Hand-over after the visit to the university microrobotics group

The group needs a tiny wireless flying robot for experiments on free flight at insect scale. Each unit goes to a researcher who runs it on the group's own bench. They expect to use 50 a year, since small flyers get lost and crushed.

The bench equipment exists and stays. One air-cored coil with a level axis makes a field that alternates along a single horizontal line. It is adjustable up to 500 Hz and 12 mT at the launch spot, falling to 5 mT at 100 mm above it. The driver runs open loop, with no tracking of the robot.

What they ask for:
- Free flight with no tether, climbing 100 mm above the launch spot.
- No more than 11 mm in any direction, and no more than 30 mg in the air.
- It must hold itself upright and recover from a tilt of 20 degrees without outside correction.
- It must survive flying into a wall at 0.4 m/s.
- Anything it starts from must fit on a patch of bench 8 mm across. The bench may not be drilled, and nothing there may disturb the field.

It flies in still, dry indoor air. The operators are trained, work under a microscope and can prepare and help each start by hand. Flights are short and supervised.

Cost matters moderately: this is a middle-priced laboratory item, and they will replace a broken unit rather than repair it.

We would build it as any small maker of laboratory instruments does, with bench machining, sheet work, moulding, bonding and fine assembly in house. Outside suppliers cover additive work in several materials, castings, glassware, magnets, springs, electronics and coatings.

**Design reasoning**

## What 30 mg and one alternating field allow

The robot must lift itself, stay upright without sensing and take its power from the coil. The tightest point is the top of the climb, where only 5 mT is left. The other cases are the start, in a field that favours neither direction of turn, and a wall at 0.4 m/s, which I take as 0.14 N on the rim.

An on-board motor is out, whether a cell or a pick-up coil feeds it. A motor only 3 mm across and 5 mm long, at 5 mg/mm³, weighs 177 mg, six times the whole allowance. So the robot itself becomes the rotor of a synchronous motor, with the bench coil as stator. It carries magnets and turns once per field cycle. A body that stays still while a propeller turns would need a flying bearing and something to stop it spinning. Nothing aboard has to face one way, so everything spins together.

## Span: torque sets it, not the 11 mm limit

I choose four blades inside a ring 9.4 mm across. With an estimated thrust coefficient of 0.23, lift at 330 Hz is 0.23 × 1.2 × 330² × 0.0094⁴ = 0.23 mN, which is the weight of 23.8 mg. Drag torque there is estimated at 1.6 µN m. Both figures need a flight test.

At the full 11 mm, with the same wall thicknesses, the robot comes to about 28 mg. Drag torque grows with weight and span, to 1.6 × 28.3/23.8 × 11/9.4 = 2.2 µN m. With the magnets chosen below, that needs 5.3 mT, more than the field at the top of the climb.

The blades are pitched about 30 to 40 degrees over their outer part, with the high edge leading as the rotor turns counterclockwise. They are 0.22 mm thick, and their outer trailing ends curl down into nearly upright tabs.

## Staying upright without control

A free rotor keeps its axis best when its spin inertia is clearly larger than its tilt inertia. The ring has a section of about 0.12 mm² at a radius of 4.45 mm, so it weighs 0.12 × 2π × 4.45 × 1.18 = 4 mg. It gives 4 × 4.45² = 79 mg mm² of an estimated 176. The ratio of spin to tilt inertia is then about 1.3; without the ring it would be close to 1.

The ring is also the outermost feature. The blades stop at a radius of 4.5 mm, about 0.2 mm inside the ring's outer rim, so in upright flight the ring meets a wall first.

## Two magnets that hold each other

Two bought N52 discs, 1.0 × 0.5 mm, sit on one level axis above the hub, north to south. Their moment is 2 × 0.364 mm³ × 1.45 T / µ0 = 0.84 mA m². Mean pull-out torque is half of moment times field: 2.1 µN m at 5 mT, against 1.6 needed to hover. Hover therefore needs 3.8 mT.

A single magnet through the holder would need glue or a press fit in a very thin wall. Two discs either side of a 0.2 mm web clamp it by their own attraction, estimated at over 100 mN. At 420 Hz each is flung outward with 3.15 mg × 0.35 mm × (2π × 420)² = 7.7 mN.

The seats are 1.1 mm in bore, used as printed, and their outer walls are nominally 0.2 mm. The discs stand 0.15 mm proud at each end. A slot opens the crown of the holder.

## Getting off the bench

Standing still on a point, the rotor would fall over, so a stem has to be guided. A ball bearing must grip the stem enough to turn with it, yet let it slide out freely. A plain tube lets it both turn and slide, but a dry stem rolls backward round the bore and climbs out early. I therefore use a sealed glass capillary, 1.0 mm outside and 0.8 mm bore, cut to 3.6 mm and holding 0.8 µl of 20 cSt silicone oil. The 0.5 mm stem has 0.3 mm of play, in which the rotor can turn about its own centre of mass.

The oil has a price. Its meniscus and suction hold the stem with roughly 0.08 mN, so release comes near 330 × √((0.234 + 0.08)/0.234) = 382 Hz, well above hover. The launch runs to 420 Hz at 10.5 mT. Pull-out torque is then 0.84 × 10.5 / 2 = 4.4 µN m, against 1.6 × (420/330)² + 0.2 for the oil = 2.8.

At 4 mT the field can catch a slip of 2√(1.68 µN m / 176 mg mm²) = 195 rad/s, or 31 Hz. It can't lock a resting rotor at 40 Hz. The operator first spins it counterclockwise with a hand blower to about 40 turns a second, which also settles the direction.

## One fine print, one turned post

The body is a single piece: stem, hub, blades, ring and holder. Moulding would need a tool for twisted blades, hanging tabs and sideways seats, which 50 a year won't repay. Powder-printed nylon is too coarse. Blades of 0.5 mm alone would put the robot over 30 mg, and the stem may come out only 0.02 mm oversize. Fine vat printing in white photopolymer suits these walls. The spin axis stands upright in the print, so that the four blades come out alike. An outside printer does it.

The launch post is turned from acrylic, which is neither magnetic nor conducting. Its 5 mm foot is taped to the bench, and a 3 mm boss holds the capillary. The boss top is about 0.49 mm below the resting rotor's tabs and stands inside their circle.

## Assembly and care

The body is washed, freed of its supports, cured, gauged and weighed. A stem over 0.52 mm is rejected, because the oil would hold it too hard. The first magnet goes into its seat with non-magnetic tweezers, and the second draws itself home from the other side. The capillary is glued plumb into the post, and the epoxy cures before the oil goes in. The finished robot is then lowered into the tube from above.

The robot has no wires or boards. The oil is topped up before each flight, and a damaged body is replaced whole.

## Check against the brief

- **Size, 11 mm:** met, at 9.4 mm across and 7.4 mm high.
- **Flying mass, 30 mg:** met in photopolymer: 14.84 mm³ × 1.18 + 2 × 3.15 = 23.8 mg. This is 13% over the 21 mg entered in the specification, which must be corrected.
- **No tether:** met; the field powers it, and no wire is fitted.
- **Climb of 100 mm:** to be tested. Hover needs 3.8 of the 5 mT there. Climbing at 360 Hz needs about 4.5 mT, a thin margin, and the coil must be turned up from its launch setting. More drag would call for thicker magnets.
- **Coil limits:** launch needs 420 Hz and 10.5 mT, within 500 Hz and 12 mT; the launch itself is to be tested.
- **Upright, and recovery from 20 degrees:** to be tested. The inertia ratio holds the axis but doesn't bring it back, so the righting moment has to be worked out first.
- **Wall at 0.4 m/s:** to be tested. Stress is estimated at 15 MPa, against about 60 MPa for the resin. That leaves out the spin: the rim runs at π × 9.4 mm × 330 Hz = 9.7 m/s, and its rub on the wall is still to be added.
- **Bench patch, no drilling, no disturbance of the field:** met, with a taped acrylic foot, 5 mm across against 8 mm, and a glass tube.
- **50 a year:** to be proved with the outside printer.
- **Cost:** not costed; the printer's price is needed for that.

The open fault is the body's material entry. The parts list says PA12, which in powder won't form these walls. No body is released for flight until that entry names the photopolymer.

Some other weaknesses stay open. The robot leaves the tube faster than it hovers, so the frequency must be set back at once. The 0.08 mN of spare lift would carry it 100 mm in about √(2 × 0.1 × 0.234 / (0.08 × 9.81)) = 0.24 s, too quick for a hand. A preset frequency sweep must be worked out, and the group asked whether its driver can run one. Fingers will crush it, and steel tools will pull the magnets out, so the instructions must call for non-magnetic tweezers.

design.py (build123d, millimetres) builds the pieces and their assembly, and ends with product, the parts list, where each made piece names the folder of its shop programs. Its other words: bodies: what moves as one, the first standing still; joins: how the copies of a body hold; joints: a tree, each at 0 in the pose drawn; order: each copy with the way it comes from, and how far; show: about six seconds of the product at work; stands: false if it is held, hung or bolted down; mounted: what a wall, door or bench holds; comes_out: pulls right out; yearly: how many are made in a year; spec: the ratings, loads, sizes and flows of such a product; balances: it walks, flies, swims or balances.

FILE: design.py
"""Wireless flying microrobot: a four-bladed rotor, spun by an alternating field that acts on two magnets."""
import math

from build123d import *


# The body's heights count from the tip of its stem.

# Balance ring: a true circle; an upright wall with an outward flange at its foot, all corners soft
SPAN = 9.4
RING_Z = 3.7
RING_SECTION = [(0, 0.08), (0.08, 0.17), (0.19, 0.24), (0.22, 0.42), (0.31, 0.5),
                (0.41, 0.4), (0.41, 0.1), (0.31, 0), (0.08, 0)]  # in from the rim, up from the underside

# Stem, hub and neck
STEM_D = 0.5  # journal for the launch tube
STEM_NOSE = 0.15  # lead-in and pivot
HUB = [(STEM_D / 2, 3.6), (0.33, 4.15), (0.46, 4.9), (0.42, 5.4), (0.36, 5.8), (0.42, 6.12)]  # radius, height

# Blade, drawn along +x; its high edge, toward +y, leads when the rotor turns counterclockwise
BLADES = 4
BLADE_SET = 17  # degrees from the holder's axis to a blade's
BLADE_T = 0.22  # a wall for fine vat-printed resin
# Its upper face is ruled by level lines: height, degrees swept forward, distance behind the spin axis
TWIST = [(2.1, 0, 1.5), (2.7, 0, 1.38), (3.3, 0, 1.06), (3.9, 0.5, 0.5), (4.2, 2.5, 0.22),
         (4.5, 9, 0.13), (4.8, 19, 0.13), (5.1, 33, 0.15), (5.4, 54, 0.15), (5.65, 84, 0.15)]
ROOT_R = 0.1  # the blade starts inside the hub
FREE_R = 0.7  # and is clear of the hub's blend from here
TIP_R = 4.5
ROOT_CORNER = (0.55, 1.6)  # inner end of the leading edge, in plan
LEADING_SWEEP = 9  # degrees by which the leading edge falls back
TAB_Z = 2.3
TRAILING = [(0, 4.3), (1.9, 4.15), (2.75, 3.76), (3.26, 3.15), (3.42, TAB_Z)]  # span, height
CORNER_R = 0.15
TIP_CORNER_R = 0.3
BLADE_EDGE = 0.09
ROOT_BLEND = 0.12

RIDGE_PITCH = 0.1  # in height
BLADE_FURROWS = 31
HOLDER_FURROWS = 12  # on each side, from the slot down to the neck
FURROW_SHARE = 0.65  # of the distance from one to the next
FURROW_FLANK = 21  # degrees
FURROW_STATIONS = (FREE_R, 1, 1.35, 1.8, 2.35, 3, 3.8, 4.65)  # out along a level line

# Magnets: N52 discs, magnetised through their thickness, north to south on one axis
MAGNET_D, MAGNET_L = 1.0, 0.5
MAGNET_EDGE = 0.15  # as sold

# Magnet holder, along y
HOLDER_Z = 6.7
HOLDER_D, HOLDER_L = 1.5, 0.9
HOLDER_EDGE = 0.12
SEAT_D = 1.1  # for the 1 x 0.5 disc magnet, a tenth oversize; used as printed
SEAT_LEAD = 0.04
WEB_T = 0.2  # flat web between the seats, which the magnets clamp however thick it comes out
WEB_HOLE = 0.55
SLOT_W, SLOT_DEPTH = 0.35, 0.25
MAGNET_Y = WEB_T / 2  # a magnet's inner face

# Launch bearing: the sealed, round end of a 1.0 x 0.8 melting-point capillary, which stays on the ground.
# It is scored and snapped to length, and holds 0.8 microlitres of 20 cSt silicone oil, 2.7 deep round the stem
TUBE_D, TUBE_BORE = 1.0, 0.8  # 0.3 of play, in which the rotor turns about its own centre of mass
TUBE_L = 3.6  # guides the stem up to the hub's flare
TUBE_MOUTH = 0.04  # rim, lightly fire-polished; a 0.75 pin must still pass

# Launch post: a foot for the bench, and a boss that holds the tube plumb
FOOT_D, FOOT_H = 5, 0.8
POST_D, POST_H = 3, 2.8  # slim, and lower than the tabs
POST_EDGE = 0.2
POST_BLEND = 0.3
SOCKET_D, SOCKET_DEPTH = 1.05, 1.7  # for the 1.0 capillary and its glue
SOCKET_LEAD = 0.3
SOCKET_POINT = 118  # degrees; the cone centres the tube's round end
SOCKET_APEX = POST_H - SOCKET_DEPTH - SOCKET_D / 2 / math.tan(math.radians(SOCKET_POINT / 2))

# Height of the tube's end, when it lies in the cone, and of the stem's tip, when its nose lies in the tube's round floor
TUBE_Z = SOCKET_APEX + TUBE_D / 2 / math.sin(math.radians(SOCKET_POINT / 2)) - TUBE_D / 2
REST_Z = TUBE_Z + TUBE_D / 2 - STEM_NOSE - math.sqrt((TUBE_BORE / 2 - STEM_NOSE) ** 2 - (STEM_D / 2 - STEM_NOSE) ** 2)

# Flight
CLIMB = 100  # as far as the coil's field reaches
SHOW_CLIMB = 20
KNOCK = 0.14  # N on the ring, flying into a wall at 0.4 m/s

# Masses, in grams
ROBOT_GRAMS = 0.021
MAGNET_GRAMS = 0.00315
TUBE_GRAMS = 0.0023
POST_GRAMS = 0.033


def from_axis(shape):
    """How far a shape's middle lies from the spin axis."""
    return math.hypot(shape.center().X, shape.center().Y)


def twist_rail(reach):
    """The curve through the blade's level lines, `reach` out along each of them."""
    points = [Vector(reach, -behind, z).rotate(Axis.Z, sweep) for z, sweep, behind in TWIST]
    return Edge.make_spline(points, parameters=[row[0] for row in TWIST])


def furrow_section(point, normal, way):
    """The V across a furrow at a point of a face; the flatter the face."""
    half = FURROW_SHARE * RIDGE_PITCH / math.hypot(normal.X, normal.Y) / 2
    depth = half * math.tan(math.radians(FURROW_FLANK))
    vee = Wire.make_polygon([(-depth, 0), (depth / 2, 1.5 * half), (depth / 2, -1.5 * half)])
    return Plane(point, x_dir=normal, z_dir=way) * vee


def blade_outline():
    """The room that a blade keeps within: its plan, cut below by the trailing edge and the tab."""
    rim = SPAN / 2
    tip_y = ROOT_CORNER[1] - (rim - ROOT_CORNER[0]) * math.tan(math.radians(LEADING_SWEEP))
    with BuildPart() as outline:
        with BuildSketch():
            Polygon((ROOT_R, -ROOT_R), (ROOT_R, -rim), (rim, -rim), (rim, tip_y), ROOT_CORNER, align=None)
            Circle(TIP_R, mode=Mode.INTERSECT)
        extrude(amount=HOLDER_Z)
        with BuildSketch(Plane.XZ):
            with BuildLine():
                Spline(*TRAILING)
                Polyline(TRAILING[-1], (rim, TAB_Z), (rim, HOLDER_Z), (0, HOLDER_Z), TRAILING[0])
            make_face()
        extrude(amount=rim, both=True, mode=Mode.INTERSECT)
    return outline.solid()


def blade():
    """One twisted blade with its tab, rounded edges and ridges."""
    inner, outer = twist_rail(ROOT_R), twist_rail(SPAN / 2)
    sheet = Face.make_surface_from_curves(outer, inner)
    upper_face = sheet.intersect(blade_outline()).faces()[0]
    with BuildPart() as part:
        thicken(upper_face, amount=BLADE_T, normal_override=(0, 1, -1))

        # Corners: the root corner and both corners of the tab, then the leading tip
        corners = part.edges().filter_by(lambda e: abs(e.length - BLADE_T) < 0.01 and from_axis(e) > FREE_R)
        tip = corners.sort_by_distance((TIP_R, 0, HOLDER_Z))[0]
        fillet([e for e in corners if e != tip], CORNER_R)
        fillet(part.edges().sort_by_distance(tip.center())[0], TIP_CORNER_R)

        # Upper and lower rim, as far as the hub
        rims = [e for face in part.faces().sort_by(SortBy.AREA)[-2:] for e in face.edges()]
        fillet([e for e in rims if from_axis(e) > FREE_R], BLADE_EDGE)

        # Furrows, which fan out from the hub
        furrows = []
        for k in range(BLADE_FURROWS):
            level = Plane.XY.offset(TAB_Z + (k + 2) * RIDGE_PITCH)
            start, end = (Vector(rail.intersect(level).vertices()[0]) for rail in (inner, outer))
            way = (end - start).normalized()
            points = [start + way * (reach - ROOT_R) for reach in FURROW_STATIONS]
            furrows.append(Solid.make_loft([furrow_section(p, sheet.normal_at(p), way) for p in points], ruled=True))
        add(furrows, mode=Mode.SUBTRACT, clean=False)
    return part.part


def holder():
    """The slotted barrel with a magnet seat in each end, about its own centre."""
    radius = HOLDER_D / 2
    with BuildPart() as part:
        with BuildSketch(Plane.XZ):
            Circle(radius)
            Circle(WEB_HOLE / 2, mode=Mode.SUBTRACT)
        extrude(amount=HOLDER_L / 2, both=True)
        fillet(part.edges().filter_by(GeomType.CIRCLE).group_by(SortBy.RADIUS)[-1], HOLDER_EDGE)

        # Seats, each with a lead-in and a flat floor
        mouth = HOLDER_L / 2
        with BuildSketch():
            Polygon((0, MAGNET_Y), (SEAT_D / 2, MAGNET_Y), (SEAT_D / 2, mouth - SEAT_LEAD),
                    (SEAT_D / 2 + SEAT_LEAD, mouth), (0, mouth), align=None)
            mirror(about=Plane.XZ)
        revolve(axis=Axis.Y, mode=Mode.SUBTRACT)

        # Slot along the crown
        with Locations((0, 0, radius)):
            Box(SLOT_W, HOLDER_L, 2 * SLOT_DEPTH, mode=Mode.SUBTRACT)

        # Furrows on both sides of it
        for k in range(HOLDER_FURROWS):
            z = radius - (k + 1) * RIDGE_PITCH
            for side in (-1, 1):
                point = Vector(side * math.sqrt(radius ** 2 - z ** 2), 0, z)
                vee = Face(furrow_section(point, point.normalized(), (0, 1, 0)))
                extrude(vee, amount=HOLDER_L, both=True, mode=Mode.SUBTRACT)
    return part.part


def make_body():
    one_blade, barrel = blade(), holder()
    with BuildPart() as body:
        # Stem, hub and neck
        with BuildSketch(Plane.XZ) as spindle:
            with BuildLine():
                Spline(*HUB, tangents=[(0, 1), (1, 3)])
                Polyline(HUB[-1], (0, HUB[-1][1]), (0, 0), (STEM_D / 2, 0), HUB[0])
            make_face()
            fillet(spindle.vertices().sort_by_distance((STEM_D / 2, 0))[0], STEM_NOSE)
        revolve(axis=Axis.Z)

        # Magnet holder
        with Locations((0, 0, HOLDER_Z)):
            add(barrel)

        # Blades, blended into the hub
        with PolarLocations(0, BLADES, BLADE_SET):
            add(one_blade, clean=False)
        fillet(body.edges(Select.NEW), ROOT_BLEND)

        # Balance ring
        with BuildSketch(Plane.XZ):
            with BuildLine():
                Spline([(SPAN / 2 - inward, RING_Z + up) for inward, up in RING_SECTION], periodic=True)
            make_face()
        revolve(axis=Axis.Z, clean=False)
    return body.part


def make_magnet():
    with BuildPart() as magnet:
        Cylinder(MAGNET_D / 2, MAGNET_L, align=(Align.CENTER, Align.CENTER, Align.MIN))
        fillet(magnet.edges().filter_by(GeomType.CIRCLE), MAGNET_EDGE)
    return magnet.part


def make_launch_tube():
    with BuildPart() as tube:
        with BuildSketch(Plane.XZ) as section:
            with Locations((0, TUBE_D / 2)):
                Circle(TUBE_D / 2)
                Rectangle(TUBE_D, TUBE_L - TUBE_D / 2, align=(Align.CENTER, Align.MIN))
                Circle(TUBE_BORE / 2, mode=Mode.SUBTRACT)
                Rectangle(TUBE_BORE, TUBE_L, align=(Align.CENTER, Align.MIN), mode=Mode.SUBTRACT)
            split(bisect_by=Plane.YZ)
            fillet(section.vertices().group_by(Axis.Y)[-1], TUBE_MOUTH)
        revolve(axis=Axis.Z)
    return tube.part


def make_launch_post():
    with BuildPart() as post:
        # Foot and boss
        with BuildSketch(Plane.XZ) as section:
            Polygon((0, 0), (FOOT_D / 2, 0), (FOOT_D / 2, FOOT_H), (POST_D / 2, FOOT_H), (POST_D / 2, POST_H), (0, POST_H), align=None)
            fillet(section.vertices().sort_by_distance((POST_D / 2, FOOT_H))[0], POST_BLEND)
            chamfer([section.vertices().sort_by_distance(corner)[0] for corner in ((FOOT_D / 2, FOOT_H), (POST_D / 2, POST_H))], POST_EDGE)
        revolve(axis=Axis.Z)

        # Blind socket with a lead-in
        with BuildSketch(Plane.XZ):
            Polygon((0, SOCKET_APEX), (SOCKET_D / 2, POST_H - SOCKET_DEPTH), (SOCKET_D / 2, POST_H - SOCKET_LEAD),
                    (SOCKET_D / 2 + SOCKET_LEAD, POST_H), (0, POST_H), align=None)
        revolve(axis=Axis.Z, mode=Mode.SUBTRACT)
    return post.part


if __name__ == "__main__":
    body, magnet, launch_tube, launch_post = make_body(), make_magnet(), make_launch_tube(), make_launch_post()
    assembly = Compound(children=[
        Location() * launch_post,  # Launch post-1
        Location((0, 0, TUBE_Z)) * launch_tube,  # Launch tube-1
        Location((0, 0, REST_Z)) * body,  # Body-1
        Location((0, -MAGNET_Y, REST_Z + HOLDER_Z), (90, 0, 0)) * magnet,  # Magnet-1
        Location((0, MAGNET_Y, REST_Z + HOLDER_Z), (-90, 0, 0)) * magnet,  # Magnet-2
    ])

# Supply and drive: the robot has no cell, board, sensor or cable. It is the rotor of a single-phase synchronous
# motor, one turn a cycle, whose stator is a bench coil with a level axis, fed by a generator and an amplifier;
# these stand apart and are left out.
# Start: such a field picks no direction, and at 4 mT it pulls in a slip of only 31 Hz.
# So a hand blower first spins the rotor counterclockwise to about 40 turns a second; 4 mT at 40 Hz then locks it.
# Without the blower it starts from rest at 30 Hz, either way round; a clockwise start is switched off and repeated.
# Launch: field and frequency rise together, to 10.5 mT and 420 Hz in about 10 s. Dry, the stem would whirl backward and
# climb out; the oil brings its friction down to about 0.05 and damps the whirl, and is topped up before each flight.
# The oil's meniscus and suction hold the stem with 0.08 mN, and let go near 380 Hz; a stem over 0.52 is rejected.
# Flight: the frequency is set back as the stem leaves the tube; the resin body hovers at 330 Hz and climbs at 360 Hz.
# The magnets clamp the web with over 100 mN; the spin flings each outward with 8 mN. Friction on the web carries
# the field's torque, with the seats' walls as a stop. Steel would pull them out: the tweezers are non-magnetic.
# Four blades, pitched 30 to 40 degrees, give the lift.
# The ring makes the spin inertia 1.3 times that in tilt, so the spinning robot stays upright.
product = {
    "name": "Wireless flying microrobot",
    "yearly": 50,
    "pieces": {
        "Body": {"folder": "body", "material": "PA12", "finish": "white plastic"},
        "Magnet": {"bought": "MAGNET 1x0.5", "material": "NdFeB N52", "finish": "nickel", "grams": MAGNET_GRAMS},
        "Launch tube": {"bought": "glass melting-point capillary 1.0 x 0.8, sealed end, cut to 3.6, with 20 cSt silicone oil",
                        "material": "glass", "finish": "clear", "grams": TUBE_GRAMS},
        "Launch post": {"folder": "launch_post", "material": "acrylic", "finish": "clear"},
    },
    "bodies": {"ground": ["Launch post-1", "Launch tube-1"], "rotor": ["Body-1", "Magnet-1", "Magnet-2"]},
    "joins": [["Magnet-1", "Magnet-2", "magnet"],  # they pull on each other through the web; no glue
              ["Launch tube-1", "Launch post-1", "glue"]],  # epoxy, cured before the oil goes in
    # Spin, endless, and climb: the stem turns in the tube until the blades lift it out. Above the tube nothing
    # guides the robot: the field's gradient also draws it sideways, and it rights itself from 23 degrees
    "joints": [{"name": "flight", "type": "turn-slide", "on": "ground", "moves": "rotor",
                "at": [0, 0, TUBE_Z + TUBE_L], "axis": [0, 0, 1], "range": [0, CLIMB], "comes_out": True}],
    # The spin is driven, up to 420 Hz, but no drive is listed, since its stator is not part of the robot
    "balances": True,
    "stands": False,
    "mounted": ["Launch post-1"],  # its foot is stuck to the bench with double-sided tape
    "order": [
        {"put": ["Launch post-1"]},
        {"put": ["Launch tube-1"], "from": [0, 0, 1], "travel": TUBE_L},
        {"group": "robot", "steps": [
            {"put": ["Body-1"]},
            {"put": ["Magnet-1"], "from": [0, -1, 0], "travel": SPAN},
            {"put": ["Magnet-2"], "from": [0, 1, 0], "travel": SPAN},
        ]},
        {"put": ["@robot"], "from": [0, 0, 1], "travel": 2 * TUBE_L},
    ],
    "show": [
        {"move": {"flight.turn": 360}, "seconds": 1.5, "steady": True},  # spin-up
        {"move": {"flight.turn": 990, "flight.slide": 2 * TUBE_L}, "seconds": 1.5, "steady": True},  # lift-off
        {"move": {"flight.turn": 1410}, "seconds": 1, "steady": True},  # hover
        {"move": {"flight.turn": 2340, "flight.slide": SHOW_CLIMB}, "seconds": 2, "steady": True},  # climb
    ],
    "spec": {"size": [SPAN, SPAN, None], "grams": ROBOT_GRAMS + TUBE_GRAMS + POST_GRAMS,
             "loads": [{"on": "Body-1", "newtons": KNOCK, "way": [-1, 0, 0], "at": [SPAN / 2, 0, REST_Z + RING_Z]}]},
}
